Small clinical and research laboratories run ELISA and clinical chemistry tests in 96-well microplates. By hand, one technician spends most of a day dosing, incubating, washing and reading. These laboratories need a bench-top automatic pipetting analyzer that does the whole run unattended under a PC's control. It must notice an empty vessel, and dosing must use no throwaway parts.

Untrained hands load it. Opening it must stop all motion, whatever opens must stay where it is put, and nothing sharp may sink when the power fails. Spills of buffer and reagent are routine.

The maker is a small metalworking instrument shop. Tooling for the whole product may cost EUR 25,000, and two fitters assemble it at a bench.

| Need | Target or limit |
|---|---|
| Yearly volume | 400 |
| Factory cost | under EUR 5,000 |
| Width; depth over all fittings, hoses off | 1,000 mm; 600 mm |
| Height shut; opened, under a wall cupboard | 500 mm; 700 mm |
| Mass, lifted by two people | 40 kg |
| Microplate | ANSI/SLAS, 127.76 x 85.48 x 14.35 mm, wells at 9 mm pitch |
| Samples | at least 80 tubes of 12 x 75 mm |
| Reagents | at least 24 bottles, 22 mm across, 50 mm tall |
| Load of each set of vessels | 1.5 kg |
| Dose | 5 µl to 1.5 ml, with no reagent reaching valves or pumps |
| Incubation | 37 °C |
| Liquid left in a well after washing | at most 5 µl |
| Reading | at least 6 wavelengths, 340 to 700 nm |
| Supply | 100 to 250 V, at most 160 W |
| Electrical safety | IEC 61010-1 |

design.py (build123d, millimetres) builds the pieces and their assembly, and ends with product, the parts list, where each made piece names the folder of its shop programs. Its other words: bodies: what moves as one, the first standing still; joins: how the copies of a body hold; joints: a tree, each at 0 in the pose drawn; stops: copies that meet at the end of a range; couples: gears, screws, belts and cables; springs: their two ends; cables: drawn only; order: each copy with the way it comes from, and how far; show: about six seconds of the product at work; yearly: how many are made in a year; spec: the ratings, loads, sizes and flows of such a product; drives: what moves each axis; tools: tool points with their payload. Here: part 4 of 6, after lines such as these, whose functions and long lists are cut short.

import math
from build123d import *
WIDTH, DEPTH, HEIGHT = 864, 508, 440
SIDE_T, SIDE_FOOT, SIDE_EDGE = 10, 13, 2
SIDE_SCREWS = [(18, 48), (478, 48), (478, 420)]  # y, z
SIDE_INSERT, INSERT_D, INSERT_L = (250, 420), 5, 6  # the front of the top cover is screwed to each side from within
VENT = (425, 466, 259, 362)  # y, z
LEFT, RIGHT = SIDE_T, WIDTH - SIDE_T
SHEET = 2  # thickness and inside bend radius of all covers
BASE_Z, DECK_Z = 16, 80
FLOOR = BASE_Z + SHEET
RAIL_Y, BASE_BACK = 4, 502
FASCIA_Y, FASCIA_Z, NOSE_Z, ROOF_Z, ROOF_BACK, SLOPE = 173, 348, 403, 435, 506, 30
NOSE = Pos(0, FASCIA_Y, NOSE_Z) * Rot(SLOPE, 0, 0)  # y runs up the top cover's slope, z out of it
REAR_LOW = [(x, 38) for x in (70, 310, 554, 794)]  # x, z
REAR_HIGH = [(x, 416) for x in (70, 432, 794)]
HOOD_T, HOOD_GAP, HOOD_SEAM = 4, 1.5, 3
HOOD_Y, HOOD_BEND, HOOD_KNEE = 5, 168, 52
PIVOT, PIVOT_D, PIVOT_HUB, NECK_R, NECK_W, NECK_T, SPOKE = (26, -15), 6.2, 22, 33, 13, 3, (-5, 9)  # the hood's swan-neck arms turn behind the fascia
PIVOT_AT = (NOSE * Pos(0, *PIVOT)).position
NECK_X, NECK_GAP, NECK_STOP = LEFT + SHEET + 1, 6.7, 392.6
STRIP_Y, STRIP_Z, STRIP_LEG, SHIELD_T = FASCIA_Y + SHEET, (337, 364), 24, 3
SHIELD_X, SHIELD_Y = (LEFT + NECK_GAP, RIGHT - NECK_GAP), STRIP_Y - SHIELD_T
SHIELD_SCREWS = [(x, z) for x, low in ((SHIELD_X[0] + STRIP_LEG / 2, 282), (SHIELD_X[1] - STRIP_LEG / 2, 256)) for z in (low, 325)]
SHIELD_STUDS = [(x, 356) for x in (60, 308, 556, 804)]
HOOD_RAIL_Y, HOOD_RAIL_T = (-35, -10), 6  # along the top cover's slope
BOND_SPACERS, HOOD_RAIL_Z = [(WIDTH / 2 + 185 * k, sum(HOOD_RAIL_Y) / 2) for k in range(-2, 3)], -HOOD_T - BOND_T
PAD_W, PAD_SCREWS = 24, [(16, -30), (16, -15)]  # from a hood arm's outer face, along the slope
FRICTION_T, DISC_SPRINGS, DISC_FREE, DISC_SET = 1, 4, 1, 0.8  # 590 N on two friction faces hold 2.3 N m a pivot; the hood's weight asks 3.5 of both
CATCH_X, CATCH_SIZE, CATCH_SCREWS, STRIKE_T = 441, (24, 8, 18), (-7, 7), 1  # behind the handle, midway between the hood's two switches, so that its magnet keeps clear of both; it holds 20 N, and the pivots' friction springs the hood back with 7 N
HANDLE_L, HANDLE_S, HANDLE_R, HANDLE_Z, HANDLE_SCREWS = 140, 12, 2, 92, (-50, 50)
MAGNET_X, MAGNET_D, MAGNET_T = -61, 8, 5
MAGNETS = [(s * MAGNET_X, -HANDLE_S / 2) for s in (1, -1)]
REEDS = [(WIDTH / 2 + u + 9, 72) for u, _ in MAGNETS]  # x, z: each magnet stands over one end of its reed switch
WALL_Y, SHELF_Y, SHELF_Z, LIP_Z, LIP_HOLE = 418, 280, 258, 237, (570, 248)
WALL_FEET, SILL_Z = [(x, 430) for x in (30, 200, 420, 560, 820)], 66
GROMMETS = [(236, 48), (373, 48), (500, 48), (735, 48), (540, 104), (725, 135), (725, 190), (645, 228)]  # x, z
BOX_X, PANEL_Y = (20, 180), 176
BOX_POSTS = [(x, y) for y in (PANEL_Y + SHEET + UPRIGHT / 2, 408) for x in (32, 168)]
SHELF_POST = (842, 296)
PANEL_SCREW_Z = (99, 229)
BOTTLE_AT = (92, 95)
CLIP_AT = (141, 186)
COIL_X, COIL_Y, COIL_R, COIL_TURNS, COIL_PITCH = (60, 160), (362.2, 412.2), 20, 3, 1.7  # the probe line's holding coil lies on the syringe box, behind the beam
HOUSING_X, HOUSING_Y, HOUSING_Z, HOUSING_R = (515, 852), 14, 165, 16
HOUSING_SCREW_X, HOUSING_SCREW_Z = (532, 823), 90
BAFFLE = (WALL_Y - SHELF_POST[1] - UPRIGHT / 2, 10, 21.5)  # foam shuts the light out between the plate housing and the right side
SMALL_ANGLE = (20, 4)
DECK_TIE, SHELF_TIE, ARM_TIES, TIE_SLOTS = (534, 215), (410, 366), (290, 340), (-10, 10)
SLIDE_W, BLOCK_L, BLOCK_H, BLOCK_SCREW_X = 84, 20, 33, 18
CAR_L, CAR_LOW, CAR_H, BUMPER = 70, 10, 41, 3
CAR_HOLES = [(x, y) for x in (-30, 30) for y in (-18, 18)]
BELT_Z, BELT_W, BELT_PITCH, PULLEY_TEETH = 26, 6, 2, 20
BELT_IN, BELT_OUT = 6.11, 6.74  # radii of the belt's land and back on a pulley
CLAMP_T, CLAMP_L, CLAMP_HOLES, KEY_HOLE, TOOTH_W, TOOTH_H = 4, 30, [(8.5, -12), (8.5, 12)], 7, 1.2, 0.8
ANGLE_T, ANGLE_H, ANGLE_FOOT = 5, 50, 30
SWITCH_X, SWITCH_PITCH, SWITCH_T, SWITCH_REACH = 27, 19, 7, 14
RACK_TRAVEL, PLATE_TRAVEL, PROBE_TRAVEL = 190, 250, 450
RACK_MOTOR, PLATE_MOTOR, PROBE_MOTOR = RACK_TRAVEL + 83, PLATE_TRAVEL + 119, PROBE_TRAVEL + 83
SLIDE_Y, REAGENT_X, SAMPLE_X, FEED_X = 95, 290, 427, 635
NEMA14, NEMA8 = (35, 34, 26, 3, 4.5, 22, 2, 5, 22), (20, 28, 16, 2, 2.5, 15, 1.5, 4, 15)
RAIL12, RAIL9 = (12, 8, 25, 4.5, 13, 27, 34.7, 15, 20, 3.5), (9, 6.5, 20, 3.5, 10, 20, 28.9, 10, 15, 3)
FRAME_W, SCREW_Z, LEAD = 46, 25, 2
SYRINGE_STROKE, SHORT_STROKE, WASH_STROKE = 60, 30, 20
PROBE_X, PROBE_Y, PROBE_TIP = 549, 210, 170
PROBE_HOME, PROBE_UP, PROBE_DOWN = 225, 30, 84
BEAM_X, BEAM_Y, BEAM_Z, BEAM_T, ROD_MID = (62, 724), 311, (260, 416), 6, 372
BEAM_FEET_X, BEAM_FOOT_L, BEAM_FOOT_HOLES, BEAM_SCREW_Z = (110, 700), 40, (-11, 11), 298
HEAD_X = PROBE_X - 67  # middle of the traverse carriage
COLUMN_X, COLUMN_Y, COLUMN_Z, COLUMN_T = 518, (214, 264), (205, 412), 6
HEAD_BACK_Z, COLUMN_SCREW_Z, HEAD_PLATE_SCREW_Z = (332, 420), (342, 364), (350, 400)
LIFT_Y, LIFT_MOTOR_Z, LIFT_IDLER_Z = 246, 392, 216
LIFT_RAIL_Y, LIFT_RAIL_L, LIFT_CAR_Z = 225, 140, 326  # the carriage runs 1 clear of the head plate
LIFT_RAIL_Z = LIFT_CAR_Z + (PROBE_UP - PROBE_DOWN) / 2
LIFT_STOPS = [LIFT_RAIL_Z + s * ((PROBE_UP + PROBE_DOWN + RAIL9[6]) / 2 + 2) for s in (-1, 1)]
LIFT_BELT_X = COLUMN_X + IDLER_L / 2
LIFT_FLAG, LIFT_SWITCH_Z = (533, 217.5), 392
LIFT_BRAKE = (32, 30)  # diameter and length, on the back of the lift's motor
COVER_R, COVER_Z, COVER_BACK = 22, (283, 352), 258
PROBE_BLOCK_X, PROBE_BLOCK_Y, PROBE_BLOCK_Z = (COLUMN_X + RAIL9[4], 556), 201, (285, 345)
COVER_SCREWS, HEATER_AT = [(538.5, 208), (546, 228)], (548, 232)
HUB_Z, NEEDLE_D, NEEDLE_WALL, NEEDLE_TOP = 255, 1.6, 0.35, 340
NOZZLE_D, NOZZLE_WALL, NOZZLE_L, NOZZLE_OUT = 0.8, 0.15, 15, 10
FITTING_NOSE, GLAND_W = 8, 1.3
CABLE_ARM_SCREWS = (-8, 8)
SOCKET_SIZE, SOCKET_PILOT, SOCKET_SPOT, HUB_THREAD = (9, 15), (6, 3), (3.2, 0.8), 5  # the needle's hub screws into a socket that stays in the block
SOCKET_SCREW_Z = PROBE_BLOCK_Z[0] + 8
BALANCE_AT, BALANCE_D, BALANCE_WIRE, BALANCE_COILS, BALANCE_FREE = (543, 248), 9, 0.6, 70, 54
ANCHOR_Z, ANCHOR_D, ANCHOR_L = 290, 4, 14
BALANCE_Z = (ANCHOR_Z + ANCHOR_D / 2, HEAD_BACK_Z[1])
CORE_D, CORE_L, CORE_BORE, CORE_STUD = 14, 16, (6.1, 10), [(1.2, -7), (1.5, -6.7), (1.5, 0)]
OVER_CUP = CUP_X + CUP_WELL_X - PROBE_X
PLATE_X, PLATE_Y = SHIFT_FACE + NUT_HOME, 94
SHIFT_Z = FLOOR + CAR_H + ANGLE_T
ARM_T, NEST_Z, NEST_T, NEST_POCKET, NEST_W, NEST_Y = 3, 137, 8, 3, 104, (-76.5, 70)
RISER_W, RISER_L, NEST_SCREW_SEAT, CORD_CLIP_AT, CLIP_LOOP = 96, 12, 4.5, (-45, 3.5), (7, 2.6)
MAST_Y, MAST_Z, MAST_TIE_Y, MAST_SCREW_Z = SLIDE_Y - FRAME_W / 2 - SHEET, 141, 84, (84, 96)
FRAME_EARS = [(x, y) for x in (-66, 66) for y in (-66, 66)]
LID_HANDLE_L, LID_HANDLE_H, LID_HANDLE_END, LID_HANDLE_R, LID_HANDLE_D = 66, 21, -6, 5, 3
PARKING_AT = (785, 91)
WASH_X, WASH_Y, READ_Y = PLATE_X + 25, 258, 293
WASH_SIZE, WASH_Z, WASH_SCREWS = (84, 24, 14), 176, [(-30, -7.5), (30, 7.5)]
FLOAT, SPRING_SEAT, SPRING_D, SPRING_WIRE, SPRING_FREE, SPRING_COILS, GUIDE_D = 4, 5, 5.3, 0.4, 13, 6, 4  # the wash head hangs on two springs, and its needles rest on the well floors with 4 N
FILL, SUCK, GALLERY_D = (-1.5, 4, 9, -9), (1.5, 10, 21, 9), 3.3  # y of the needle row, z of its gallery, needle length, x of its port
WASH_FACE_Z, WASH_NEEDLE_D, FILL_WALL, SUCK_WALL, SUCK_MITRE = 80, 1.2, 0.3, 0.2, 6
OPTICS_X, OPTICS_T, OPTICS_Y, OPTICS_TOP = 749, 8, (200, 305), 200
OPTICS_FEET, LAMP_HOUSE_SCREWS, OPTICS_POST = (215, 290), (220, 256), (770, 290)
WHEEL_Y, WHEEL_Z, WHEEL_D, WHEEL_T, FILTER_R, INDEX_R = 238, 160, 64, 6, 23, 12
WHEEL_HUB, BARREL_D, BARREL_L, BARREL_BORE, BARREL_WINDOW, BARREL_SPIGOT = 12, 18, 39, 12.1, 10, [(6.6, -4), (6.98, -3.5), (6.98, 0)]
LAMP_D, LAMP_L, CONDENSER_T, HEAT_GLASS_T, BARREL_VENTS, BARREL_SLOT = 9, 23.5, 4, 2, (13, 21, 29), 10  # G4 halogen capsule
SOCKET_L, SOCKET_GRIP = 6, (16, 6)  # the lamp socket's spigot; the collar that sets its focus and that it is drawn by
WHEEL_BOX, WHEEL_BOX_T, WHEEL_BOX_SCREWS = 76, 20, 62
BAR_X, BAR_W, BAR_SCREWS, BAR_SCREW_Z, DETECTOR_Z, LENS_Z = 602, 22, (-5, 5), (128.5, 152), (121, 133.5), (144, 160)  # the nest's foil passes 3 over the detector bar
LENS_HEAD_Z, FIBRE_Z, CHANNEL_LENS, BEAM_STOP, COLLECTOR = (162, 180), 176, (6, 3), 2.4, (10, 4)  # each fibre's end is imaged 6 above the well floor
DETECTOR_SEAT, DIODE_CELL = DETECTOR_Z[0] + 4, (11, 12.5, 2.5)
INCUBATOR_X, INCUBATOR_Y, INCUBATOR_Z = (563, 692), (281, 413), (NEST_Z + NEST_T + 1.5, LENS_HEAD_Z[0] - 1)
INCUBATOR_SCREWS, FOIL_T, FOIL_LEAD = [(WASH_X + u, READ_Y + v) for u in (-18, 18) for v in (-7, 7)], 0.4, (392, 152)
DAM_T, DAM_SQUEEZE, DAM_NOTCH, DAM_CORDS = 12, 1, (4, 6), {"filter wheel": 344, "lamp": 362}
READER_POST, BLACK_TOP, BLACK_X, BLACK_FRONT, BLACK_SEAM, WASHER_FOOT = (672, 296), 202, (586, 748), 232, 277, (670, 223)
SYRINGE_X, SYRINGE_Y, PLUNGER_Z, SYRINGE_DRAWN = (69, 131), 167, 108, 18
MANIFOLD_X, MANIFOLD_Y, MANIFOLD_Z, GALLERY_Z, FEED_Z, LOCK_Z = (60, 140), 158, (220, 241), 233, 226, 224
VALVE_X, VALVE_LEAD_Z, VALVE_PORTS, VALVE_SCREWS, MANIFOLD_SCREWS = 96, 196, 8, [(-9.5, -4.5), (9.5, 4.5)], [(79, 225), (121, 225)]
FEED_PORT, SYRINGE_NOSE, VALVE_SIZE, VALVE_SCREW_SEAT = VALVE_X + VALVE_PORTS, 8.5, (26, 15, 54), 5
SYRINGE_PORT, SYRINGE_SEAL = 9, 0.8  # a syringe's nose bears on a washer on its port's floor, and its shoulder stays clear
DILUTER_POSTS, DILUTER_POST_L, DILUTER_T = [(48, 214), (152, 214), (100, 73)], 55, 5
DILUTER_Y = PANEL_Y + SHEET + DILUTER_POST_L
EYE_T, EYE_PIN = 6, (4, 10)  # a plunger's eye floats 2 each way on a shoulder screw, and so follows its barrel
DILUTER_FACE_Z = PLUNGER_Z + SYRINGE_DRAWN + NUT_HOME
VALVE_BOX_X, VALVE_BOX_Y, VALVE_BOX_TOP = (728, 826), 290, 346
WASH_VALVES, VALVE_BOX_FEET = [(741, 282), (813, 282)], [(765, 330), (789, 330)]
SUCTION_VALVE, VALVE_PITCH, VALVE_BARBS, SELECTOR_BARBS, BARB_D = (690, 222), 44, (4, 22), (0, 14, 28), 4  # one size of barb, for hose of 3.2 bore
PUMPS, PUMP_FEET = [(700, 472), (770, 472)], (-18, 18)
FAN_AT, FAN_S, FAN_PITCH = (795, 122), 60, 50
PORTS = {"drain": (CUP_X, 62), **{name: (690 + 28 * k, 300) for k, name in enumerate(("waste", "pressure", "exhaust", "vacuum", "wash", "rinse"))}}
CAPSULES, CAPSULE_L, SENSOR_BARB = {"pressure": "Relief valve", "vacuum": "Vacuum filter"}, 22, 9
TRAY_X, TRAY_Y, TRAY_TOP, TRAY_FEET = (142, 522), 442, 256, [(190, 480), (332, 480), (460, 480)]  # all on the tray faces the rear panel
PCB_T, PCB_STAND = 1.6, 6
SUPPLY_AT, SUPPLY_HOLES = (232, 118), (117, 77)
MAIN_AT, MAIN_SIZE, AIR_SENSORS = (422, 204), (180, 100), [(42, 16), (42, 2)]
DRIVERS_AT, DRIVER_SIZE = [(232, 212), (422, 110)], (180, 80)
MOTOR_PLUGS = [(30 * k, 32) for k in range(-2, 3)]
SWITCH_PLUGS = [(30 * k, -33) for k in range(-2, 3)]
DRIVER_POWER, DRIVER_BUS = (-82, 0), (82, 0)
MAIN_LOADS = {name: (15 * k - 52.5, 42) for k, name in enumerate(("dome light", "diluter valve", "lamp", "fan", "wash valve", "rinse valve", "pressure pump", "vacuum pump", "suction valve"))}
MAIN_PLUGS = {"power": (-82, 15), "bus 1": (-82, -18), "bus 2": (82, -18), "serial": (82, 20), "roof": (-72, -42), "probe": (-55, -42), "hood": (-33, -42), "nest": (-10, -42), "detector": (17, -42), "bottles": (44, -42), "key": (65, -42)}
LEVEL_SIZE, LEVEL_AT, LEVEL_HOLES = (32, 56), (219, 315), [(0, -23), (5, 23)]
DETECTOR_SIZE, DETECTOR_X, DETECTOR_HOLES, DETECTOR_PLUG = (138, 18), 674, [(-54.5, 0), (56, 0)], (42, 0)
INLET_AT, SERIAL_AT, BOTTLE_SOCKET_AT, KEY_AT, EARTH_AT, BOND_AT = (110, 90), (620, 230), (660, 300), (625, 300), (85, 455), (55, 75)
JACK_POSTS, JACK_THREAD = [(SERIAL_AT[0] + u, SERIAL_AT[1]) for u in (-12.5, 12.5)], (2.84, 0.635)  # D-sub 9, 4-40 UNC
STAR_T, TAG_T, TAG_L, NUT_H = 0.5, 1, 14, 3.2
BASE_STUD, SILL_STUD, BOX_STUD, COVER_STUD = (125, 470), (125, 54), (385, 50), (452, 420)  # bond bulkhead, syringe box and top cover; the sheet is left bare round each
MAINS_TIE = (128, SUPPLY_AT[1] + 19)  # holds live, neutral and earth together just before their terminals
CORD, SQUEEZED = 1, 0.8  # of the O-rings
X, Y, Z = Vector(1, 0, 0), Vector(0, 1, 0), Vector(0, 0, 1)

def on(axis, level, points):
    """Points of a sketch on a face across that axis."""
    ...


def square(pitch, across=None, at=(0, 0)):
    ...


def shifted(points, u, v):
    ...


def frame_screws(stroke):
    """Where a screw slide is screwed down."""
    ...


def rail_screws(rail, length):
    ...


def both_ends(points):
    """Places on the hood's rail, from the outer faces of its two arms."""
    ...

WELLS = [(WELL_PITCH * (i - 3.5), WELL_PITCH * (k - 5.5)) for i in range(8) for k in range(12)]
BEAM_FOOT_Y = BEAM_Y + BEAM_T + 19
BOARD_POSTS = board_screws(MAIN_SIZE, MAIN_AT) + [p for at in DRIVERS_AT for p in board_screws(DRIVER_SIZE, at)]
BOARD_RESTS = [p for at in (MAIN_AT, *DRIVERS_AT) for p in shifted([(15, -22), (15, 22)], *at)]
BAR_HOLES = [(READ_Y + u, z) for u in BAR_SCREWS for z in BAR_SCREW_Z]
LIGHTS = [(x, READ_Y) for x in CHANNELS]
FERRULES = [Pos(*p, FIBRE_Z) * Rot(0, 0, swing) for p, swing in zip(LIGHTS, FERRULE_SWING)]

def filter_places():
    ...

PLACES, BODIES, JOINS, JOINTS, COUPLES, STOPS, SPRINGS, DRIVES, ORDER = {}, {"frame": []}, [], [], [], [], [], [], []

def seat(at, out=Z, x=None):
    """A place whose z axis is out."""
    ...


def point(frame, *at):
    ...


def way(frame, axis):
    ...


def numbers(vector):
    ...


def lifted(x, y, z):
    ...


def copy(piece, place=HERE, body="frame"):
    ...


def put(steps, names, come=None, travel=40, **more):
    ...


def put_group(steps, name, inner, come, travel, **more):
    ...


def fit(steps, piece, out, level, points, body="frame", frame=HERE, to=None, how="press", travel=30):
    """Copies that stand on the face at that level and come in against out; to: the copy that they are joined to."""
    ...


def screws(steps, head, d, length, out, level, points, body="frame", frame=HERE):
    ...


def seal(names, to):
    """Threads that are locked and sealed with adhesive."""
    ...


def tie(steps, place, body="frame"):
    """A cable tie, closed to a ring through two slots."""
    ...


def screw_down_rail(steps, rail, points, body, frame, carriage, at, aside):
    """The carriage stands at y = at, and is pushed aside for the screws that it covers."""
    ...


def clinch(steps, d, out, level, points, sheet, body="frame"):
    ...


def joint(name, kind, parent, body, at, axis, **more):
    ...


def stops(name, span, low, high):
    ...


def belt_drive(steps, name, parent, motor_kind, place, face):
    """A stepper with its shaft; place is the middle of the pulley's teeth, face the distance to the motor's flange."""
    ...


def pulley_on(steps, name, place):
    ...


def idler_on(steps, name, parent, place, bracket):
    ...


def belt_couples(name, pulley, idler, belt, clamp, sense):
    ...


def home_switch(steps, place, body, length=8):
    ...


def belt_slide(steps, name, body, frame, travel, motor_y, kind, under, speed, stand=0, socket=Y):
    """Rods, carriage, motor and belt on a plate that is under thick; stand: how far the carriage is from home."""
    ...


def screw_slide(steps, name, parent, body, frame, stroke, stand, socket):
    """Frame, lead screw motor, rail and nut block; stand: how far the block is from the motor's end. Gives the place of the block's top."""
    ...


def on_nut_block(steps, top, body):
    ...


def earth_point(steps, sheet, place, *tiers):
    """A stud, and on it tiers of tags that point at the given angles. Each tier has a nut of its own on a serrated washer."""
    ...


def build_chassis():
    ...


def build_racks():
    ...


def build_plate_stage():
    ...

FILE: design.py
def build_wash_head(steps, arm):
    inner, place, seat_z = [], Pos(WASH_X, WASH_Y, WASH_Z), WASH_SIZE[2] - SPRING_SEAT
    manifold = put(inner, copy("Wash manifold", place, "comb"))
    for piece, (y, z, length, port) in (("Fill needle", FILL), ("Suction needle", SUCK)):
        fit(inner, piece, -Z, z - GALLERY_D / 2, [(x, y) for x, _ in WELLS[::12]], "comb", place, manifold, "glue", 15)
        for out in (-X, X):
            seal(screws(inner, "Set", 4, 8, out, out.X * WASH_SIZE[0] / 2, [(y, z)], "comb", place), manifold)
    for _, z, _, port in (SUCK, FILL):
        seal(fit(inner, "Hose elbow", -Y, -WASH_SIZE[1] / 2, [(port, z)], "comb", place), manifold)
    for spring, at in zip(fit(inner, "Float spring", Z, seat_z, WASH_SCREWS, "comb", place), WASH_SCREWS):
        SPRINGS.append({"copy": spring, "from": ["comb", lifted(*point(place, *at, seat_z))], "to": ["washer", lifted(*point(place, *at, WASH_SIZE[2] + FLOAT))]})
    put_group(steps, "wash head", inner, -Y, 40)
    guide = fit(steps, "Washer thumb screw", Z, seat_z, WASH_SCREWS, "comb", place)[0]
    joint("wash float", "slide", "washer", "comb", point(place, *WASH_SCREWS[0], WASH_SIZE[2] + FLOAT), Z, range=[0, FLOAT], after={"wash head": -WASH_STROKE})
    stops("wash float", [0, FLOAT], [guide, arm], [manifold, arm])


def build_reader():
    steps, right, inner = [], OPTICS_X + OPTICS_T, []
    wall = put(steps, copy("Optics wall"))
    frame = seat((OPTICS_X - ANGLE_T, WASH_Y, WASH_FACE_Z), -X, -Y)
    top = screw_slide(inner, "wash head", "frame", "washer", frame, WASH_STROKE, WASH_STROKE, -X)
    put_group(steps, "washer drive", inner, -X, 40)
    screws(steps, "Button", 4, 12, Z, 0, frame_screws(WASH_STROKE), frame=frame)
    JOINS.append([put(steps, copy("Fibre inlet", seat((right, WHEEL_Y, WHEEL_Z + FILTER_R), -X)), X, 20), wall, "glue"])
    JOINS.append([put(steps, copy("Index switch", seat((right, WHEEL_Y, WHEEL_Z + INDEX_R), -X)), X, 20), wall, "glue"])  # thread lock keeps its gap
    arm = put(steps, copy("Wash arm", body="washer"), -X)
    on_nut_block(steps, top, "washer")
    build_wash_head(steps, arm)
    inner, place = [], Pos(DETECTOR_X, READ_Y, DETECTOR_SEAT - PCB_T)
    bar = put(inner, copy("Detector bar"))
    fit(inner, "Collector lens", Z, DETECTOR_Z[1] - COLLECTOR[1], LIGHTS, to=bar, how="glue")
    put(inner, copy("Detector board", place), -Z)
    screws(inner, "Button", 3, 6, -Z, 0, DETECTOR_HOLES, frame=place)
    put_group(steps, "detector", inner, Y, 30)
    inner = []
    bar = put(inner, copy("Lens bar"))
    fit(inner, "Channel lens", -Z, LENS_HEAD_Z[0] + CHANNEL_LENS[1] + 1, LIGHTS, to=bar, how="glue")
    JOINS.extend([name, bar, "glue"] for name in put(inner, [copy("Fibre outlet", place) for place in FERRULES], Z, 10))
    fit(inner, "Cover post", Z, LENS_HEAD_Z[1], [READER_POST])
    fit(inner, "Insulating washer", -Z, LENS_HEAD_Z[0], INCUBATOR_SCREWS, travel=5)
    roof_steps = []
    roof = put(roof_steps, copy("Incubator roof"))
    JOINS.append([put(roof_steps, copy("Roof heater"), Z, 15), roof, "glue"])
    put_group(inner, "incubator roof", roof_steps, -Z, 20)
    screws(inner, "Countersunk", 3, 8, -Z, INCUBATOR_Z[1] - SHEET, INCUBATOR_SCREWS)
    put_group(steps, "lenses", inner, Y, 30)
    screws(steps, "Cap", 4, 16, X, right, BAR_HOLES)
    inner, wheel_steps, place = [], [], seat((right, WHEEL_Y, WHEEL_Z), X)
    housing = put(inner, copy("Wheel housing", place))
    face, hub, lamp = place * seat((0, 0, WHEEL_BOX_T), -Z, -X), place * Pos(0, 0, 2), place * Pos(0, FILTER_R, WHEEL_BOX_T)
    motor, shaft = put(inner, [copy("Wheel motor", face), copy("Wheel shaft", face, "wheel")], X, 20)
    screws(inner, "Cap", 2, 6, -Z, WHEEL_BOX_T - 4, square(NEMA8[2]), frame=place)
    wheel = put(wheel_steps, copy("Filter wheel", hub, "wheel"))
    fit(wheel_steps, "Filter", -Z, 4, filter_places(), "wheel", hub, wheel, "glue")
    fit(wheel_steps, "Index magnet", -Z, 2, [(0, INDEX_R)], "wheel", hub, wheel, "glue")
    put_group(inner, "wheel", wheel_steps, -X, 20)
    seal(screws(inner, "Set", 3, 4, Y, 6, [(0, 1.5 * WHEEL_T)], "wheel", hub), wheel)
    barrel = put(inner, copy("Lamp barrel", lamp), X, 10)
    JOINS.append([barrel, housing, "glue"])  # retaining compound for 175 deg C
    for piece, level in (("Condenser lens", 0), ("Heat glass", CONDENSER_T)):
        fit(inner, piece, Z, level, [(0, 0)], frame=lamp, to=barrel, how="glue", travel=BARREL_L + 2)  # three dabs of ceramic cement
    socket = lamp * Pos(0, 0, BARREL_L - SOCKET_L)
    put(inner, [copy("Lamp socket", socket), copy("Lamp", socket * Rot(180, 0, 0))], path=[[SOCKET_L + 0.5, 0, 0], [0, 0, 30]])
    fit(inner, "Cover thumb screw", -X, -12, [(0, SOCKET_L / 2)], frame=socket, travel=8)
    put_group(steps, "lamp and wheel", inner, X, 20)
    screws(steps, "Cap", 4, 25, Z, WHEEL_BOX_T, square(WHEEL_BOX_SCREWS), frame=place)
    put_group(ORDER, "reader", steps, Z, 120)
    screws(ORDER, "Button", 4, 10, -Z, BASE_Z, [(OPTICS_X + OPTICS_T / 2, y) for y in OPTICS_FEET])
    put(ORDER, copy("Housing bracket", Pos(right, OPTICS_POST[1], DECK_Z) * Rot(0, 0, -90)), X, 20)  # braces the wall against the deck
    screws(ORDER, "Button", 4, 12, -X, OPTICS_X, [(OPTICS_POST[1], HOUSING_SCREW_Z)])
    screws(ORDER, "Button", 4, 12, Z, DECK_Z + SMALL_ANGLE[1], [OPTICS_POST])
    JOINS.extend([name, other, "glue"] for name in (put(ORDER, copy(dam), Z, 90) for dam in ("Front dam", "Rear dam")) for other in (wall, "Deck-1"))
    joint("filter wheel", "hinge", "frame", "wheel", hub.position, X)
    DRIVES.append({"joint": "filter wheel", "by": [motor, shaft], "rated": 0.008, "peak": 0.016, "speed": 1800})


def build_plate_housing():
    steps, place, lid_steps = [], Pos(PLATE_X, PLATE_Y, HOUSING_Z), []
    housing = put(steps, copy("Plate housing"))
    clinch(steps, 3, -Z, HOUSING_Z - SHEET, shifted(FRAME_EARS, PLATE_X, PLATE_Y) + [WASHER_FOOT], housing)
    frame = put(steps, copy("Plate frame", place), Z)
    screws(steps, "Button", 3, 8, Z, 4, FRAME_EARS, frame=place)
    fit(steps, "Parking frame", Z, HOUSING_Z, [PARKING_AT], to=housing, how="glue")
    put_group(ORDER, "plate housing", steps, Z, 130)
    screws(ORDER, "Pan", 4, 6, -Y, HOUSING_Y, [(x, HOUSING_SCREW_Z) for x in HOUSING_SCREW_X])
    place, ends = place * Pos(0, 0, 2), [(0, s * LID_HANDLE_L / 2) for s in (-1, 1)]
    put(lid_steps, copy("Lid handle", place))
    put(lid_steps, [copy("Lid nut", place * Pos(*p, 2)) for p in ends], -Z, 12)
    JOINS.append([put(lid_steps, copy("Plate lid", place), -Z, 10), frame, "rests"])
    fit(lid_steps, "Lid nut", -Z, 0, ends, frame=place)
    put_group(ORDER, "plate lid", lid_steps, Z, 20)
    put(ORDER, copy("Reader cover"), Z, 45)
    put(ORDER, copy("Lamp house"), Z, 45)
    screws(ORDER, "Button", 3, 8, Z, BLACK_TOP, [READER_POST] + [(OPTICS_X + OPTICS_T / 2, y) for y in LAMP_HOUSE_SCREWS])
    put(ORDER, copy("Washer cover"), -Y, BLACK_SEAM - BLACK_FRONT + 1)
    fit(ORDER, "Cover thumb screw", Z, HOUSING_Z + SHEET, [WASHER_FOOT], travel=8)


def build_diluter():
    put(ORDER, [copy("Upright", Pos(*p, FLOOR)) for p in BOX_POSTS + [SHELF_POST]], Z, 160)
    fit(ORDER, "Serrated washer", -Z, BASE_Z, BOX_POSTS + [SHELF_POST], travel=5)  # bite through the base's paint, and so earth the uprights
    screws(ORDER, "Button", 4, 12, -Z, BASE_Z - STAR_T, BOX_POSTS + [SHELF_POST])
    steps, back = [], PANEL_Y + SHEET
    put(steps, copy("Diluter plate"))
    for x, size in zip(SYRINGE_X, ("small", "large")):
        inner, frame = [], seat((x, DILUTER_Y - ANGLE_T, DILUTER_FACE_Z), -Y, -X)
        top = screw_slide(inner, size + " syringe", "frame", size + " plunger", frame, SYRINGE_STROKE, SYRINGE_DRAWN, -Z)
        put_group(steps, size + " syringe drive", inner, -Y, 40)
        screws(steps, "Button", 4, 10, Z, 0, frame_screws(SYRINGE_STROKE), frame=frame)
        put(steps, copy("Plunger finger", top, size + " plunger"), -Y)
        on_nut_block(steps, top, size + " plunger")
    fit(steps, "Diluter post", -Y, DILUTER_Y, DILUTER_POSTS, travel=60)
    screws(steps, "Button", 4, 12, Y, DILUTER_Y + DILUTER_T, DILUTER_POSTS)
    face = []
    put(face, copy("Diluter manifold"))
    put(face, copy("Diluter valve", Pos(VALVE_X, SYRINGE_Y, MANIFOLD_Z[0])), -Z)
    fit(face, "Washer M2", Z, MANIFOLD_Z[1] - VALVE_SCREW_SEAT, shifted(VALVE_SCREWS, VALVE_X, SYRINGE_Y), travel=8)
    screws(face, "Cap", 2, 20, Z, MANIFOLD_Z[1] - VALVE_SCREW_SEAT + 0.3, shifted(VALVE_SCREWS, VALVE_X, SYRINGE_Y))
    for piece, out, level, at in (("Tube fitting", -Y, MANIFOLD_Y, (FEED_PORT, FEED_Z)), ("Tube fitting", -X, MANIFOLD_X[0], (SYRINGE_Y, GALLERY_Z)), ("Port plug", X, MANIFOLD_X[1], (SYRINGE_Y, GALLERY_Z))):
        fit(face, piece, out, level, [at])
    fit(face, "Syringe seal", -Z, MANIFOLD_Z[0] + SYRINGE_PORT, [(x, SYRINGE_Y) for x in SYRINGE_X], travel=12)
    panel = put(face, copy("Syringe panel"), Y)
    fit(face, "Small grommet", Y, PANEL_Y, [(VALVE_X, VALVE_LEAD_Z)], to=panel, how="snap", travel=10)
    screws(face, "Button", 3, 8, Y, back, MANIFOLD_SCREWS)
    put_group(steps, "syringe panel", face, -Y, 30)
    screws(steps, "Pan", 4, 10, -Y, PANEL_Y, DILUTER_POSTS)
    for x, size in zip(SYRINGE_X, ("Small", "Large")):
        place = Pos(x, SYRINGE_Y, MANIFOLD_Z[0] + SYRINGE_PORT - SYRINGE_SEAL - SYRINGE_NOSE)
        put(steps, [copy(size + " barrel", place), copy(size + " syringe head", place), copy(size + " plunger", Pos(x, SYRINGE_Y, PLUNGER_Z), size.lower() + " plunger")], path=[[0, 0, -9], [0, -30, 0]])
        fit(steps, "Shoulder screw", -Y, SYRINGE_Y + EYE_PIN[1] / 2, [(x, PLUNGER_Z)], size.lower() + " plunger", travel=20)
    screws(steps, "Pan", 3, 8, -Y, SYRINGE_Y - 3 - 8, [(x, LOCK_Z) for x in SYRINGE_X])
    put_group(ORDER, "diluter", steps, Z, 245)
    screws(ORDER, "Pan", 4, 10, -Y, PANEL_Y, [(x, z) for x, _ in BOX_POSTS[:2] for z in PANEL_SCREW_Z])
    inner = []
    box = put(inner, copy("Syringe box"))
    clinch(inner, 4, -Z, SHELF_Z - SHEET, [(BEAM_FEET_X[0] + u, BEAM_FOOT_Y) for u in BEAM_FOOT_HOLES], box)
    earth_point(inner, box, seat((BOX_X[1], *BOX_STUD), -X), [-90])
    clips = put(inner, [copy("Tube clip", Pos(x, sum(COIL_Y) / 2, SHELF_Z) * Rot(0, 0, turn)) for x, turn in zip(COIL_X, (-90, 90))], Z)
    JOINS.extend([clip, box, "glue"] for clip in clips)
    put_group(ORDER, "syringe box", inner, Z, 245)
    screws(ORDER, "Button", 4, 10, Z, SHELF_Z, BOX_POSTS)

def build_bulkhead():
    steps, back = [], WALL_Y + SHEET
    wall = put(steps, copy("Bulkhead"))
    clinch(steps, 4, Z, FLOOR + SHEET, WALL_FEET, wall)
    clinch(steps, 4, -Z, SHELF_Z - SHEET, [(BEAM_FEET_X[1] + u, BEAM_FOOT_Y) for u in BEAM_FOOT_HOLES] + VALVE_BOX_FEET, wall)
    clinch(steps, 3, -Y, WALL_Y, square(FAN_PITCH, at=FAN_AT), wall)
    earth_point(steps, wall, seat(on(Y, WALL_Y, [SILL_STUD])[0], Y), [90, -90])  # from the base, and on to the syringe box
    fit(steps, "Grommet", Y, WALL_Y, GROMMETS, to=wall, how="snap")
    fit(steps, "Fan", Y, back, [FAN_AT])
    screws(steps, "Button", 3, 20, Y, back + 15, square(FAN_PITCH, at=FAN_AT))
    fit(steps, "Dome light", -Z, SHELF_Z - SHEET, [(WIDTH / 2, SHELF_Y + 16)], to=wall, how="glue")
    put_group(ORDER, "bulkhead", steps, None, 0, path=[[0, 3.5, 0], [0, 0, 245]])
    screws(ORDER, "Button", 4, 8, -Z, BASE_Z, WALL_FEET)
    screws(ORDER, "Button", 4, 10, Z, SHELF_Z, [SHELF_POST])
    baffle = fit(ORDER, "Light baffle", X, RIGHT - BAFFLE[2], [(WALL_Y - BAFFLE[0] / 2, HOUSING_Z - BAFFLE[1] / 2)], to=wall, how="glue")[0]
    JOINS.append([baffle, f"Upright-{len(BOX_POSTS) + 1}", "glue"])
    tie(ORDER, Pos(*SHELF_TIE, SHELF_Z) * Rot(0, 0, 90))
    steps = []
    put(steps, copy("Valve box"))
    put(steps, [copy(name, Pos(x, VALVE_BOX_Y + SHEET, z)) for name, (x, z) in zip(("Wash valve", "Selector valve"), WASH_VALVES)], Y, 60)
    screws(steps, "Pan", 4, 6, -Y, VALVE_BOX_Y, WASH_VALVES + shifted(WASH_VALVES, 0, VALVE_PITCH))
    put_group(ORDER, "valve box", steps, Z, 20)
    screws(ORDER, "Button", 4, 8, Z, SHELF_Z + SHEET, VALVE_BOX_FEET)


def build_head(gantry):
    steps, name, (x0, x1), (z0, z1) = [], "probe lift", PROBE_BLOCK_X, PROBE_BLOCK_Z
    column = put(steps, copy("Column", body="head"))
    put(steps, copy("Head back", body="head"), Y)
    screws(steps, "Countersunk", 3, 12, Y, BEAM_Y - CAR_H, [(COLUMN_X - COLUMN_T / 2, z) for z in COLUMN_SCREW_Z], "head")
    rail, car = seat((COLUMN_X, LIFT_RAIL_Y, LIFT_RAIL_Z), X), seat((COLUMN_X, LIFT_RAIL_Y, LIFT_CAR_Z), X)
    carriage = put(steps, [copy("Lift rail carriage", car, "probe"), copy("Lift rail", rail, "head")], X)[0]
    screw_down_rail(steps, RAIL9, rail_screws(RAIL9, LIFT_RAIL_L), "head", rail, carriage, LIFT_CAR_Z - LIFT_RAIL_Z, -40)
    pins = fit(steps, "Grooved pin 4x14", X, COLUMN_X - 5, [(LIFT_RAIL_Y, z) for z in LIFT_STOPS], "head", to=column)
    put_group(gantry, "column", steps, -Y, 20)
    screws(gantry, "Countersunk", 4, 14, -Y, COLUMN_Y[1], [(HEAD_X + v, ROD_MID - u) for u, v in CAR_HOLES], "head")
    place = seat((LIFT_BELT_X, LIFT_Y, LIFT_MOTOR_Z), X, -Y)
    motor, shaft = belt_drive(gantry, name, "head", "Lift", place, LIFT_BELT_X - COLUMN_X + COLUMN_T)
    gantry[-1]["put"].append(copy("Lift brake", place * Pos(0, 0, COLUMN_X - COLUMN_T - LIFT_BELT_X - NEMA14[1] - LIFT_BRAKE[1]), "head"))  # comes built onto the motor
    screws(gantry, "Button", 3, 10, X, COLUMN_X, square(NEMA14[2], at=(LIFT_Y, LIFT_MOTOR_Z)), "head")
    pulley = pulley_on(gantry, name, place)
    idler = idler_on(gantry, name, "head", seat((LIFT_BELT_X, LIFT_Y, LIFT_IDLER_Z), X), column)
    inner = []
    block = put(inner, copy("Probe block", body="probe"))
    belt = put(inner, copy("Lift belt", seat((LIFT_BELT_X, LIFT_Y, LIFT_IDLER_Z), X, Z), "head"), -X, 20)
    clamp = put(inner, copy("Belt clamp", seat((LIFT_BELT_X, LIFT_Y - BELT_OUT, LIFT_CAR_Z), -Y), "probe"), path=[[0, 2, 0], [20, 0, 0]])
    screws(inner, "Cap", 3, 10, Y, LIFT_Y - BELT_OUT + CLAMP_T, shifted(CLAMP_HOLES, LIFT_BELT_X, LIFT_CAR_Z), "probe")
    fit(inner, "Grooved pin 3x16", Z, z1 - 6, [LIFT_FLAG], "probe", to=block)
    fit(inner, "Spring anchor", Y, LIFT_Y - BELT_OUT, [(BALANCE_AT[0], ANCHOR_Z)], "probe", travel=8)
    put(inner, copy("Probe socket", Pos(PROBE_X, PROBE_Y, z0), "probe"), -Z, 20)
    screws(inner, "Set", 3, 10, -Y, PROBE_Y - SOCKET_SIZE[0] / 2 + SOCKET_SPOT[1] - 10, [(PROBE_X, SOCKET_SCREW_Z)], "probe")
    fit(inner, "Needle tag", -Y, PROBE_BLOCK_Y, [(PROBE_X, SOCKET_SCREW_Z)], "probe", travel=6)
    fit(inner, "Nut M3", -Y, PROBE_BLOCK_Y - 0.5, [(PROBE_X, SOCKET_SCREW_Z)], "probe", travel=6)
    for piece, level in (("O-ring 1.5x1", z1 - FITTING_NOSE - GLAND_W / 2), ("O-ring 5x1", z1 - SQUEEZED / 2), ("Probe fitting", z1)):
        fit(inner, piece, Z, level, [(PROBE_X, PROBE_Y)], "probe", travel=12)
    core = fit(inner, "Heater core", Z, z1, [HEATER_AT], "probe")[0]
    fit(inner, "Probe heater", Z, z1 + CORE_L - CORE_BORE[1], [HEATER_AT], "probe", to=core, how="glue")
    fit(inner, "Heated coil", Z, z1 + 1, [HEATER_AT], "probe", to=core, how="glue")
    put_group(gantry, "probe block", inner, X, 30)  # its belt is looped over pulley and idler, and tightened at the motor
    screws(gantry, "Cap", 3, 8, X, x0 + 5.5, square(RAIL9[8], RAIL9[7], (LIFT_RAIL_Y, LIFT_CAR_Z)), "probe")
    fit(gantry, "Level board", X, x1, [LEVEL_AT], "probe")
    screws(gantry, "Button", 3, 8, X, x1 + PCB_T, shifted(LEVEL_HOLES, *LEVEL_AT), "probe")
    put(gantry, copy("Cable arm", body="head"), Z)
    screws(gantry, "Button", 3, 8, Z, HEAD_BACK_Z[1] + SHEET, [(HEAD_X + u, (COLUMN_Y[1] + BEAM_Y - CAR_H) / 2) for u in CABLE_ARM_SCREWS], "head")
    spring = put(gantry, copy("Lift spring", Pos(*BALANCE_AT, BALANCE_Z[0]), "probe"), Y, 12)
    SPRINGS.append({"copy": spring, "from": ["probe", lifted(*BALANCE_AT, BALANCE_Z[0])], "to": ["head", lifted(*BALANCE_AT, BALANCE_Z[1])]})
    put(gantry, copy("Probe cover", body="probe"), -Z, 190)
    screws(gantry, "Button", 3, 8, -Z, COVER_Z[0], COVER_SCREWS, "probe")
    inner = []
    hub = put(inner, copy("Probe hub", Pos(PROBE_X, PROBE_Y, HUB_Z), "probe"))
    needle = put(inner, copy("Probe needle", Pos(PROBE_X, PROBE_Y, PROBE_TIP + NOZZLE_OUT), "probe"), -Z, 90)
    nozzle = put(inner, copy("Probe nozzle", Pos(PROBE_X, PROBE_Y, PROBE_TIP), "probe"), -Z, 10)
    JOINS.extend([needle, other, "braze"] for other in (hub, nozzle))  # by induction at the two joints only, so that the tube keeps its temper
    put_group(gantry, "needle", inner, -Z, 60)  # screws in by hand from below, through the cover and into the block's O-ring; it is changed with the probe raised, over the rack deck
    inner, front = [], COLUMN_Y[0] - SHEET
    plate = put(inner, copy("Head plate", body="head"))
    clinch(inner, 3, -Y, front, [(LIFT_FLAG[0] + s * SWITCH_PITCH / 2, LIFT_SWITCH_Z) for s in (-1, 1)], plate, "head")
    home_switch(inner, seat((LIFT_FLAG[0], COLUMN_Y[0], LIFT_SWITCH_Z), Y), "head")
    put_group(gantry, "head plate", inner, -Y, 60)
    screws(gantry, "Button", 3, 6, -Y, front, [(COLUMN_X - COLUMN_T / 2, z) for z in HEAD_PLATE_SCREW_Z], "head")
    for y in ARM_TIES:
        tie(gantry, Pos(HEAD_X, y, HEAD_BACK_Z[1] + SHEET), "head")
    span = [-PROBE_DOWN, PROBE_UP]
    joint(name, "slide", "head", "probe", car.position, Z, range=span, after={"probe traverse": OVER_CUP})
    stops(name, span, [carriage, pins[0]], [carriage, pins[1]])
    belt_couples(name, pulley, idler, belt, clamp, -1)
    DRIVES.append({"joint": name, "by": [motor, shaft], "rated": 14, "peak": 21, "speed": 200})  # 0.135 N m at 0.6 A


def build_gantry():
    steps = []
    put(steps, copy("Beam"))
    put(steps, [copy("Beam foot", Pos(x, BEAM_Y + BEAM_T, SHELF_Z)) for x in BEAM_FEET_X], Y)
    screws(steps, "Countersunk", 4, 12, -Y, BEAM_Y, [(x + u, BEAM_SCREW_Z) for x in BEAM_FEET_X for u in BEAM_FOOT_HOLES])
    frame = seat((HEAD_X - PROBE_X + PROBE_HOME, BEAM_Y, ROD_MID), -Y, -Z)
    belt_slide(steps, "probe traverse", "head", frame, PROBE_TRAVEL, PROBE_MOTOR, "Traverse", BEAM_T, 400, PROBE_X - PROBE_HOME)
    build_head(steps)
    put_group(ORDER, "gantry", steps, Z, 120)
    screws(ORDER, "Button", 4, 10, Z, SHELF_Z + ANGLE_T, [(x + u, BEAM_FOOT_Y) for x in BEAM_FEET_X for u in BEAM_FOOT_HOLES])


def build_rear_bay():
    fit(ORDER, "Pump", Z, FLOOR, PUMPS, travel=100)
    screws(ORDER, "Button", 4, 8, -Z, BASE_Z, [(x + u, y) for x, y in PUMPS for u in PUMP_FEET])
    steps, front, face = [], TRAY_Y - SHEET, TRAY_Y + PCB_STAND
    tray = put(steps, copy("Electronics tray"))
    JOINS.extend([name, tray, "press"] for name in put(steps, [copy("Board standoff", seat(p, Y)) for p in on(Y, front, BOARD_POSTS)], -Y, 10))
    JOINS.extend([name, tray, "glue"] for name in put(steps, [copy("Board rest", seat(p, -Y)) for p in on(Y, TRAY_Y, BOARD_RESTS)], Y, 10))
    fit(steps, "Grommet", Y, front, GROMMETS[:3], to=tray, how="snap")
    fit(steps, "Power supply", Y, TRAY_Y, [SUPPLY_AT])
    screws(steps, "Button", 3, 5, -Y, front, square(*SUPPLY_HOLES, SUPPLY_AT))
    fit(steps, "Main board", Y, face, [MAIN_AT])
    fit(steps, "Driver board", Y, face, DRIVERS_AT)
    screws(steps, "Button", 3, 6, Y, face + PCB_T, BOARD_POSTS)
    put_group(ORDER, "electronics", steps, Z, 250)
    screws(ORDER, "Button", 4, 8, Z, FLOOR + SHEET, TRAY_FEET)
    tie(ORDER, seat(on(Y, TRAY_Y, [MAINS_TIE])[0], Y, Z))
    steps, back = [], BASE_BACK + SHEET
    panel = put(steps, copy("Rear panel"))
    clinch(steps, 4, -Y, BASE_BACK, REAR_HIGH, panel)
    earth_point(steps, panel, seat((BOND_AT[0], back, BOND_AT[1]), -Y), [-90])
    fit(steps, "Mains inlet", Y, back, [INLET_AT], to=panel, how="snap", travel=40)
    plain = [at for name, at in PORTS.items() if name not in CAPSULES]
    fit(steps, "Bottle port", Y, back, plain)
    fit(steps, "Thin nut M8", -Y, BASE_BACK, plain)
    put(steps, [copy(piece, seat(on(Y, BASE_BACK, [PORTS[name]])[0], Y)) for name, piece in CAPSULES.items()], -Y, 20)
    fit(steps, "Thin nut M8", Y, back, [PORTS[name] for name in CAPSULES])
    put(steps, copy("Wash valve", Pos(SUCTION_VALVE[0], BASE_BACK, SUCTION_VALVE[1]) * Rot(0, 0, 180)), -Y)
    screws(steps, "Pan", 4, 6, Y, back, [SUCTION_VALVE, *shifted([SUCTION_VALVE], 0, VALVE_PITCH)])
    fit(steps, "Sensor socket", Y, back, [BOTTLE_SOCKET_AT])
    fit(steps, "Key switch", Y, back, [KEY_AT])
    fit(steps, "Socket nut", -Y, BASE_BACK, [BOTTLE_SOCKET_AT, KEY_AT])
    fit(steps, "Serial socket", Y, back, [SERIAL_AT])
    fit(steps, "Jack post", Y, back + 1, JACK_POSTS)
    fit(steps, "Jack nut", -Y, BASE_BACK, JACK_POSTS)
    put_group(ORDER, "rear panel", steps, Y, 45)
    screws(ORDER, "Button", 4, 8, Y, back, REAR_LOW)


def build_covers():
    place = Pos(*BOTTLE_AT, FLOOR + SHEET)
    JOINS.append([put(ORDER, [copy("Priming bottle", place), copy("Bottle cap", place * Pos(0, 0, 208))], Z, 80)[0], "Bottle well-1", "rests"])
    steps, inner = [], []
    cover = put(steps, copy("Top cover"))
    clinch(steps, 4, X, LEFT + SHEET, SIDE_SCREWS[2:], cover)
    clinch(steps, 4, -X, RIGHT - SHEET, SIDE_SCREWS[2:], cover)
    earth_point(steps, cover, seat((LEFT, *COVER_STUD), X), [-90])
    JOINS.extend([name, cover, "press"] for name in put(steps, [copy("Shield stud", seat(p, Y)) for p in on(Y, FASCIA_Y, SHIELD_STUDS)], -Y, 15))
    hood, place = put(inner, copy("Hood", body="hood")), Pos(WIDTH / 2, HOOD_Y, HANDLE_Z)
    rail_steps = []
    rail = put(rail_steps, copy("Hood rail", NOSE, "hood"))
    JOINS.extend([name, rail, "glue"] for name in put(rail_steps, [copy("Bond spacer", NOSE * seat((*p, HOOD_RAIL_Z), -Z), "hood") for p in BOND_SPACERS], way(NOSE, Z), 10))
    bond = put(rail_steps, copy("Hood bond", NOSE, "hood"), way(NOSE, Z), 10)
    put_group(inner, "hood rail", rail_steps, way(NOSE, -Z), 10)
    JOINS.extend([bond, other, "glue"] for other in (hood, rail))
    arms = put(inner, [copy(name + " hood arm", NOSE * Pos(x, *PIVOT), "hood") for name, x in (("Left", NECK_X), ("Right", WIDTH - NECK_X))], way(NOSE, -Z), 10)
    screws(inner, "Button", 4, 8, -Z, HOOD_RAIL_Z - HOOD_RAIL_T - NECK_T, both_ends(PAD_SCREWS), "hood", NOSE)
    handle = put(inner, copy("Hood handle", place, "hood"), -Y)
    fit(inner, "Hood magnet", -Z, MAGNET_T - HANDLE_S / 2, MAGNETS, "hood", place, handle, "glue")
    put(inner, copy("Catch strike", place, "hood"), Y, 10)
    screws(inner, "Button", 3, 10, Y, HOOD_T + STRIKE_T, [(u, 0) for u in HANDLE_SCREWS], "hood", place)
    pivot, ears = [(PIVOT_AT.Y, PIVOT_AT.Z)], ((X, LEFT), (-X, RIGHT))
    for inward, x in ears:
        fit(steps, "Clinch nut M6", -inward, x, pivot, to=cover, travel=5)
        washer = fit(steps, "Friction washer", inward, x + inward.X * SHEET, pivot)[0]
    put_group(steps, "hood", inner, -Z, 75)
    for inward, x in ears:
        level = x + inward.X * (NECK_X - LEFT + NECK_T)
        fit(steps, "Friction washer", inward, level, pivot, travel=10)
        put(steps, copy("Pivot plate", NOSE * Pos(level + inward.X * (FRICTION_T + SHEET / 2) - SHEET / 2, *PIVOT)), inward, 10)
        level += inward.X * (FRICTION_T + SHEET)
        for k in range(DISC_SPRINGS):  # in series, turn about
            put(steps, copy("Disc spring", seat(on(X, level + inward.X * DISC_FREE * (1 - k % 2), pivot)[0], inward if k % 2 else -inward)), inward, 10)
            level += inward.X * DISC_SET
        fit(steps, "Pivot screw", inward, level, pivot, travel=17)  # its locking patch keeps the setting; it is reset from inside, with the hood open
    inner = []
    clinch(inner, 3, Y, STRIP_Y + SHEET, SHIELD_SCREWS, put(inner, copy("Shield strip")))
    put_group(steps, "shield strip", inner, Y, 15)
    fit(steps, "Nut M3", Y, STRIP_Y + SHEET, SHIELD_STUDS, travel=10)
    put(steps, copy("Shield"), -Y, 15)
    put(steps, [copy("Shield screw", seat(p, -Y)) for p in on(Y, SHIELD_Y, SHIELD_SCREWS)], -Y, 10)
    for name, out, level in (("Left side", -X, LEFT), ("Right side", X, RIGHT)):
        inner = []
        side = put(inner, copy(name))
        fit(inner, "Insert M4", -out, level, [SIDE_INSERT], to=side, travel=10)
        if out == X:
            fit(inner, "Vent grille", X, WIDTH - SHEET, [((VENT[0] + VENT[1]) / 2, (VENT[2] + VENT[3]) / 2)], to=side, how="glue")
        else:
            fit(inner, "Tube clip", X, LEFT, [CLIP_AT], to=side, how="glue")
        put_group(steps, name.lower(), inner, out, 30)
        screws(steps, "Button", 4, 8, -out, level - SHEET * out.X, [SIDE_INSERT])
        fit(steps, "Side screw", out, level + SIDE_T * out.X, SIDE_SCREWS[2:], travel=17)
    put_group(ORDER, "shell", steps, Z, HEIGHT)  # top cover, hood, shield and sides come down over the chassis as one
    screws(ORDER, "Button", 4, 8, Y, ROOF_BACK, REAR_HIGH)
    for out, level in ((-X, 0), (X, WIDTH)):
        fit(ORDER, "Side screw", out, level, SIDE_SCREWS[:2], travel=17)
    joint("hood", "hinge", "frame", "hood", PIVOT_AT + X * WIDTH / 2, -X, range=[0, 90], holds_by=[washer, arms[1]])
    stops("hood", [0, 90], [hood, "Deck-1"], [arms[0], cover])


build_chassis()
build_racks()
build_plate_stage()
build_reader()
build_plate_housing()
build_diluter()
build_bulkhead()
build_gantry()
build_rear_bay()
build_covers()

CABLES, MOTOR_CORD, THIN_CORD, WIRE, HOSE, TUBE = [], 3, 2, 1.8, 4.8, 1.6  # diameters; the hose has a bore of 3.2, which its barbs stretch by a quarter
PLUG_Y, TERMINAL_X = TRAY_Y + PCB_STAND + PCB_T + 6, SUPPLY_AT[0] - 71
LOOP_X, LOOP_R, ARM_Z, SHELF_LANE = 650, 80, HEAD_BACK_Z[1] + SHEET + 3.5, SHELF_Z + 4
TUBE_BEND, TAIL_BEND = 10, 7.5  # radii of the FEP tube, whose bore is 1; the heated coil's tail is heat-set
HOSE_X, HOSE_Y, HOSE_Z, BOW_END = 699, (277, 267), 171, 670  # the washer's hoses pass over the lens bar's neck and under the lowered wash arm


def cable(d, finish, *route):
    """Points, with a body's name before those that it carries. Corners have a radius of 3.2 diameters, or their fourth number."""
    body, stations, through = "frame", [], []
    for item in route:
        if isinstance(item, str):
            body = item
        elif not stations or (Vector(item[:3]) - stations[-1][1]).length > 0.01:
            stations.append((body, Vector(item[:3]), item[3] if len(item) > 3 else 3.2 * d))
    ways = [(b[1] - a[1]).normalized() for a, b in zip(stations, stations[1:])]
    for (body, at, r), before, after in zip(stations, ways[:1] + ways, ways + ways[-1:]):
        cut = r * math.tan(math.radians(before.get_angle(after)) / 2)
        through += [[body, lifted(*at - before * cut), numbers(before)]] + [[body, lifted(*at + after * cut), numbers(after)]] * (cut > 0.5)
    CABLES.append({"d": d, "finish": finish, "through": through})


def free_bow(body, start, end):
    """The last cable goes on in a free bow, and ends in a straight that this body carries."""
    CABLES[-1]["through"] += [[body, lifted(*p), numbers((Vector(end) - Vector(start)).normalized())] for p in (start, end)]


def pair(d, *route):
    """Two leads side by side, d wide together."""
    for side, colour in ((-0.3 * d, "red"), (0.3 * d, "black")):
        cable(d / 2, colour + " plastic", *[p if isinstance(p, str) else (*(v + side for v in p[:3]), p[3] if len(p) > 3 else 3.2 * d) for p in route])


def liquid_line(*route):
    """The diluter's tube; a corner without a radius of its own has TUBE_BEND."""
    cable(TUBE, "white plastic", *[p if isinstance(p, str) or len(p) > 3 else (*p, TUBE_BEND) for p in route])


def holding_coil():
    """With it the probe line takes the largest dose, so that no reagent reaches valve or syringes. The turns lie in two clips, and climb on the front straight."""
    (x0, x1), (y0, y1), levels = COIL_X, COIL_Y, [SHELF_Z + 3 + COIL_PITCH * k for k in range(COIL_TURNS)]
    return [(x, y, z, COIL_R) for z in levels for x, y in ((x1, y0), (x1, y1), (x0, y1), (x0, y0))] + [(x1 + COIL_R, y0, levels[-1] + 2)]


def link(a, b, lane, trunk=None):
    """Across the rear bay in the plane y = lane: straight, or along the height trunk. Both ends are met along y."""
    return [a, (a[0], lane, a[2]), *([(a[0], lane, trunk), (b[0], lane, trunk)] if trunk else []), (b[0], lane, b[2]), b]


def plug(card, at, up=0):
    return card[0] + at[0], PLUG_Y, card[1] - at[1] + up


def terminal(k, aside=0):
    """The supply's screw terminals from above: live, neutral, earth, two minus, two plus."""
    return TERMINAL_X + aside, TRAY_Y + 16, SUPPLY_AT[1] - 9.5 * (k - 3)


def gate(k, u, v):
    """A place in one of the bulkhead's grommets, and the straight after it."""
    x, z = GROMMETS[k][0] + u, GROMMETS[k][1] + v
    return [(x, WALL_Y + 1, z), (x, WALL_Y - 14, z)]


def tied_to_terminal(k, start):
    """A mains wire from x = start along the tray's tab, under the tie, to its terminal."""
    (x, z), y = shifted([MAINS_TIE], 0, 2 * (1 - k))[0], TRAY_Y + 1.5
    return [(start, y, z), (x + 6, y, z), (x + 20, TRAY_Y + 17, terminal(k)[2]), (TERMINAL_X, TRAY_Y + 17, terminal(k)[2])]


def cord(name, d, start, *rest, finish=None):
    """From a plug across the rear bay to the first of the other points; without a sheath's finish it is a pair of leads."""
    route = [*link(start, rest[0], *LANES[name]), *rest[1:]]
    if finish:
        cable(d, finish, *route)
    else:
        pair(d, *route)


def axis_cables(name, card, channel, motor, switch):
    cord(name + " motor", MOTOR_CORD, plug(DRIVERS_AT[card], MOTOR_PLUGS[channel]), *motor, finish="black plastic")
    if switch:
        cord(name + " switch", THIN_CORD, plug(DRIVERS_AT[card], SWITCH_PLUGS[channel]), *switch, finish="grey plastic")


def load(name, *route):
    cord(name, THIN_CORD, plug(MAIN_AT, MAIN_LOADS[name]), *route)


def slide_switch(x):
    """Along the floor beside a belt slide, and round into its home switch."""
    lane, z = x + SLIDE_W / 2 + 8, FLOOR + BLOCK_H + SWITCH_T / 2
    return [(lane, 380, FLOOR + 3), (lane, 70, FLOOR + 3), (lane, 26, z), (x + SWITCH_X, 26, z), (x + SWITCH_X, 37, z)]


def head_loop(y, x):
    """The rolling loop behind the beam, from the shelf to the head's cable arm. Its three cords and the tube are bonded side by side into one flat cable, which stands by itself."""
    return [(SHELF_TIE[0], y, SHELF_LANE), (LOOP_X, y, SHELF_LANE, LOOP_R), (LOOP_X, y, ARM_Z, LOOP_R), "head", (x, y, ARM_Z), *[(x, at, ARM_Z) for at in (*ARM_TIES[::-1], COLUMN_Y[1] - 6)]]


def stage_loop(u, v, aside, y):
    """The rolling loop under the plate housing: a bonded flat cable that is tied on the deck, turns up on a radius of 30 and is tied again on the carriage's mast."""
    x, low, high = DECK_TIE[0] + aside, DECK_Z + 2, MAST_Z + 2
    r = (high - low) / 2
    return [*gate(4, u, v), (x, 360, low), (x, DECK_TIE[1], low), (x, MAST_Y - 4 - r, low, r), (x, MAST_Y - 4 - r, high, r), "plate carriage", (x, MAST_TIE_Y, high), (x, y, high)]


LANES = {  # each cable's plane in the rear bay, and the height of its level run
    "main minus": (476, 187), "main plus": (484, 191), "driver 1 minus": (466,), "driver 1 plus": (482,), "driver 2 minus": (480,), "driver 2 plus": (474, 112), "bus 1": (466,),
    "bus 2": (476, 222), "serial": (466, 184), "bottles": (466, 262), "hood": (466, 53), "small syringe motor": (470, 200), "small syringe switch": (474, 258),
    "large syringe motor": (470,), "large syringe switch": (474, 245), "reagent feed motor": (484,), "reagent feed switch": (468, 245), "sample feed motor": (472,),
    "sample feed switch": (474, 48), "plate feed motor": (484,), "plate feed switch": (480, 143), "probe traverse motor": (472, 421), "probe traverse switch": (462, 345),
    "probe lift motor": (472, 180), "probe lift switch": (466, 262), "plate shift motor": (466, 103), "plate shift switch": (462, 98), "nest": (474, 108), "roof": (492, 141),
    "wash head motor": (490, 78), "wash head switch": (480, 184), "filter wheel motor": (480, 130), "detector": (484, 206), "lamp": (466, 140), "dome light": (462, 146),
    "diluter valve": (462, 196), "fan": (466, 146), "wash valve": (466, 326), "rinse valve": (470, 326), "pressure pump": (472, 116), "vacuum pump": (472, 162), "probe": (466,),
    "pressure sensor": (470, 309), "vacuum sensor": (466, 309), "suction valve": (462,), "key": (474,),
}

(x, z), (stud_x, stud_y), y = shifted([INLET_AT], 0, 13)[0], EARTH_AT, TRAY_Y + 1.5
for k, (u, colour) in enumerate(((-7, "brown"), (7, "blue"))):
    cable(WIRE, colour + " plastic", (x + u, 472, z), (x + u, y, z), *tied_to_terminal(k, x + u))
low = FLOOR + STAR_T + WIRE
high, bond_y = low + TAG_T + STAR_T + NUT_H, BASE_BACK - STAR_T - WIRE
cable(WIRE, "green plastic", (x, 472, z), (x, stud_y, z), (x, stud_y, low), (stud_x + TAG_L, stud_y, low))
cable(WIRE, "green plastic", (stud_x - TAG_L, stud_y, high), (60, stud_y, high), (60, stud_y, 90), (60, y + 3, MAINS_TIE[1] - 2), (108, y + 3, MAINS_TIE[1] - 2), *tied_to_terminal(2, 124))
cable(WIRE, "green plastic", (stud_x, stud_y + TAG_L, high + TAG_T), (stud_x, 484, high + TAG_T), (BOND_AT[0], 490, 42), (BOND_AT[0], bond_y, 55), (BOND_AT[0], bond_y, BOND_AT[1] - TAG_L))
(x, y), off = BASE_STUD, SHEET + STAR_T + WIRE
cable(WIRE, "green plastic", (x - TAG_L, y, low), (52, y, low), (24, COVER_STUD[0], low + 8), (24, COVER_STUD[0], 360), (LEFT + off, COVER_STUD[0], 390), (LEFT + off, COVER_STUD[0], COVER_STUD[1] - TAG_L))
cable(WIRE, "green plastic", (x, y - TAG_L, low + TAG_T), (x, 448, low + TAG_T), (x, WALL_Y + off, 30), (x, WALL_Y + off, SILL_STUD[1] - TAG_L))
cable(WIRE, "green plastic", (x, WALL_Y + off + TAG_T, SILL_STUD[1] + TAG_L), (x, WALL_Y + off + TAG_T, 80), (x, BOX_STUD[0], 80), (BOX_X[1] - off, BOX_STUD[0], 80), (BOX_X[1] - off, BOX_STUD[0], BOX_STUD[1] + TAG_L))
for name, card, at, k, aside in (("main", MAIN_AT, MAIN_PLUGS["power"], 0, 3), ("driver 1", DRIVERS_AT[0], DRIVER_POWER, 1, 0), ("driver 2", DRIVERS_AT[1], DRIVER_POWER, 0, -3)):
    cord(name + " minus", WIRE, plug(card, at, -2), terminal(3 + k, aside), finish="black plastic")
    cord(name + " plus", WIRE, plug(card, at, 2), terminal(5 + k, aside), finish="red plastic")
for k, card in enumerate(DRIVERS_AT):
    cord(f"bus {k + 1}", THIN_CORD, plug(MAIN_AT, MAIN_PLUGS[f"bus {k + 1}"]), plug(card, DRIVER_BUS), finish="grey plastic")
cord("serial", THIN_CORD, plug(MAIN_AT, MAIN_PLUGS["serial"]), (SERIAL_AT[0], BASE_BACK - 7, SERIAL_AT[1]), finish="grey plastic")
cord("bottles", THIN_CORD, plug(MAIN_AT, MAIN_PLUGS["bottles"]), (BOTTLE_SOCKET_AT[0], BASE_BACK - 10, BOTTLE_SOCKET_AT[1]), finish="grey plastic")
cord("key", THIN_CORD, plug(MAIN_AT, MAIN_PLUGS["key"]), (KEY_AT[0], BASE_BACK - 18, KEY_AT[1]), finish="grey plastic")
(x, z), (end, _) = REEDS  # four cores to the second switch, and two of them on to the first
cord("hood", THIN_CORD, plug(MAIN_AT, MAIN_PLUGS["hood"]), *gate(2, -4, 5), (484, 380, FLOOR + 3), (484, 60, FLOOR + 3), (end, 9, z - 22), (end, 9, z - 3), finish="grey plastic")
pair(THIN_CORD, (end - 14, 9, z), (x + 14, 9, z))

for k, (name, x) in enumerate(zip(("small syringe", "large syringe"), SYRINGE_X)):
    axis_cables(name, 0, k, [(x, WALL_Y, DILUTER_FACE_Z + 29), (x, DILUTER_Y - 5, DILUTER_FACE_Z + 29)], [(x, WALL_Y, SILL_Z + 4), (x, 404, SILL_Z + 4), (x, 350, FLOOR + 2), (x, 211.5, FLOOR + 2), (x, 211.5, FLOOR + 8.5)])
axis_cables("reagent feed", 0, 2, [*gate(0, 5, -4), (REAGENT_X - 49, 393, FLOOR + BELT_Z)], [*gate(1, -5, 0), *slide_switch(REAGENT_X)])
axis_cables("sample feed", 1, 0, [*gate(1, 5, -4), (SAMPLE_X - 49, 393, FLOOR + BELT_Z)], [*gate(2, -7, 0), *slide_switch(SAMPLE_X)])
axis_cables("plate feed", 1, 4, [(FEED_X - 49, SLIDE_Y + PLATE_MOTOR, 90), (FEED_X - 49, SLIDE_Y + PLATE_MOTOR, 69)], [*gate(3, -6, 3), *slide_switch(FEED_X)])
axis_cables("probe traverse", 0, 4, [(732, WALL_Y, 421), (732, 285, 421), (716, 285, 421)], [(52, WALL_Y, 345), (52, 274.5, 345), (100, 274.5, 345)])

axis_cables("probe lift", 0, 3, [(370, WALL_Y + 2, SHELF_LANE), (370, 366.5, SHELF_LANE), *head_loop(366.5, 483), (483, LIFT_Y, ARM_Z), (483, LIFT_Y, 413.5)],
            [(364, WALL_Y + 2, SHELF_LANE), (364, 364, SHELF_LANE), *head_loop(364, 487), (487, 240, 417), (487, LIFT_FLAG[1], 417), (*LIFT_FLAG, 417), (*LIFT_FLAG, LIFT_SWITCH_Z + 8)])
x, z = DECK_TIE[0], SHIFT_Z + SCREW_Z
axis_cables("plate shift", 1, 1, [*stage_loop(-4, -1, -2.6, 135), (x - 2.6, 135, z), (561, 135, z), (561, SLIDE_Y + 25, z)],
            [*stage_loop(0, -6, 0, 126), (x, 126, 95), (691, 126, 95), (691, SLIDE_Y, 80.5), (682, SLIDE_Y, 80.5)])
x, y, z = PLATE_X - NEST_W / 2 - CLIP_LOOP[1], PLATE_Y + CORD_CLIP_AT[0], NEST_Z + CORD_CLIP_AT[1] - CLIP_LOOP[0]
cord("nest", 2.5, plug(MAIN_AT, MAIN_PLUGS["nest"]), *stage_loop(0, 4, 2.6, 150), (540, 150, 115), (545, 125, 115), "nest", (x, 85, 115), (x, y + 12, z), (x, y - 9, z), (x + 9, y - 12, NEST_Z - 1.4))
y, z = FOIL_LEAD
cord("roof", 2.5, plug(MAIN_AT, MAIN_PLUGS["roof"]), *gate(5, -3.5, 5), (721.5, y, 140), (706, y, z), (INCUBATOR_X[1] + 1.2, y, z))
axis_cables("wash head", 1, 2, [*gate(3, 2, -4), (737, 380, WASH_FACE_Z - 29), (719, 330, WASH_FACE_Z - 29), (719, 283, WASH_FACE_Z - 29)], [*gate(6, 3, -6), (727.5, 330, 171), (727.5, WASH_Y, 171), (727.5, WASH_Y, 162)])
y, over_dam = DAM_CORDS["filter wheel"], HOUSING_Z - SHEET - 2.5
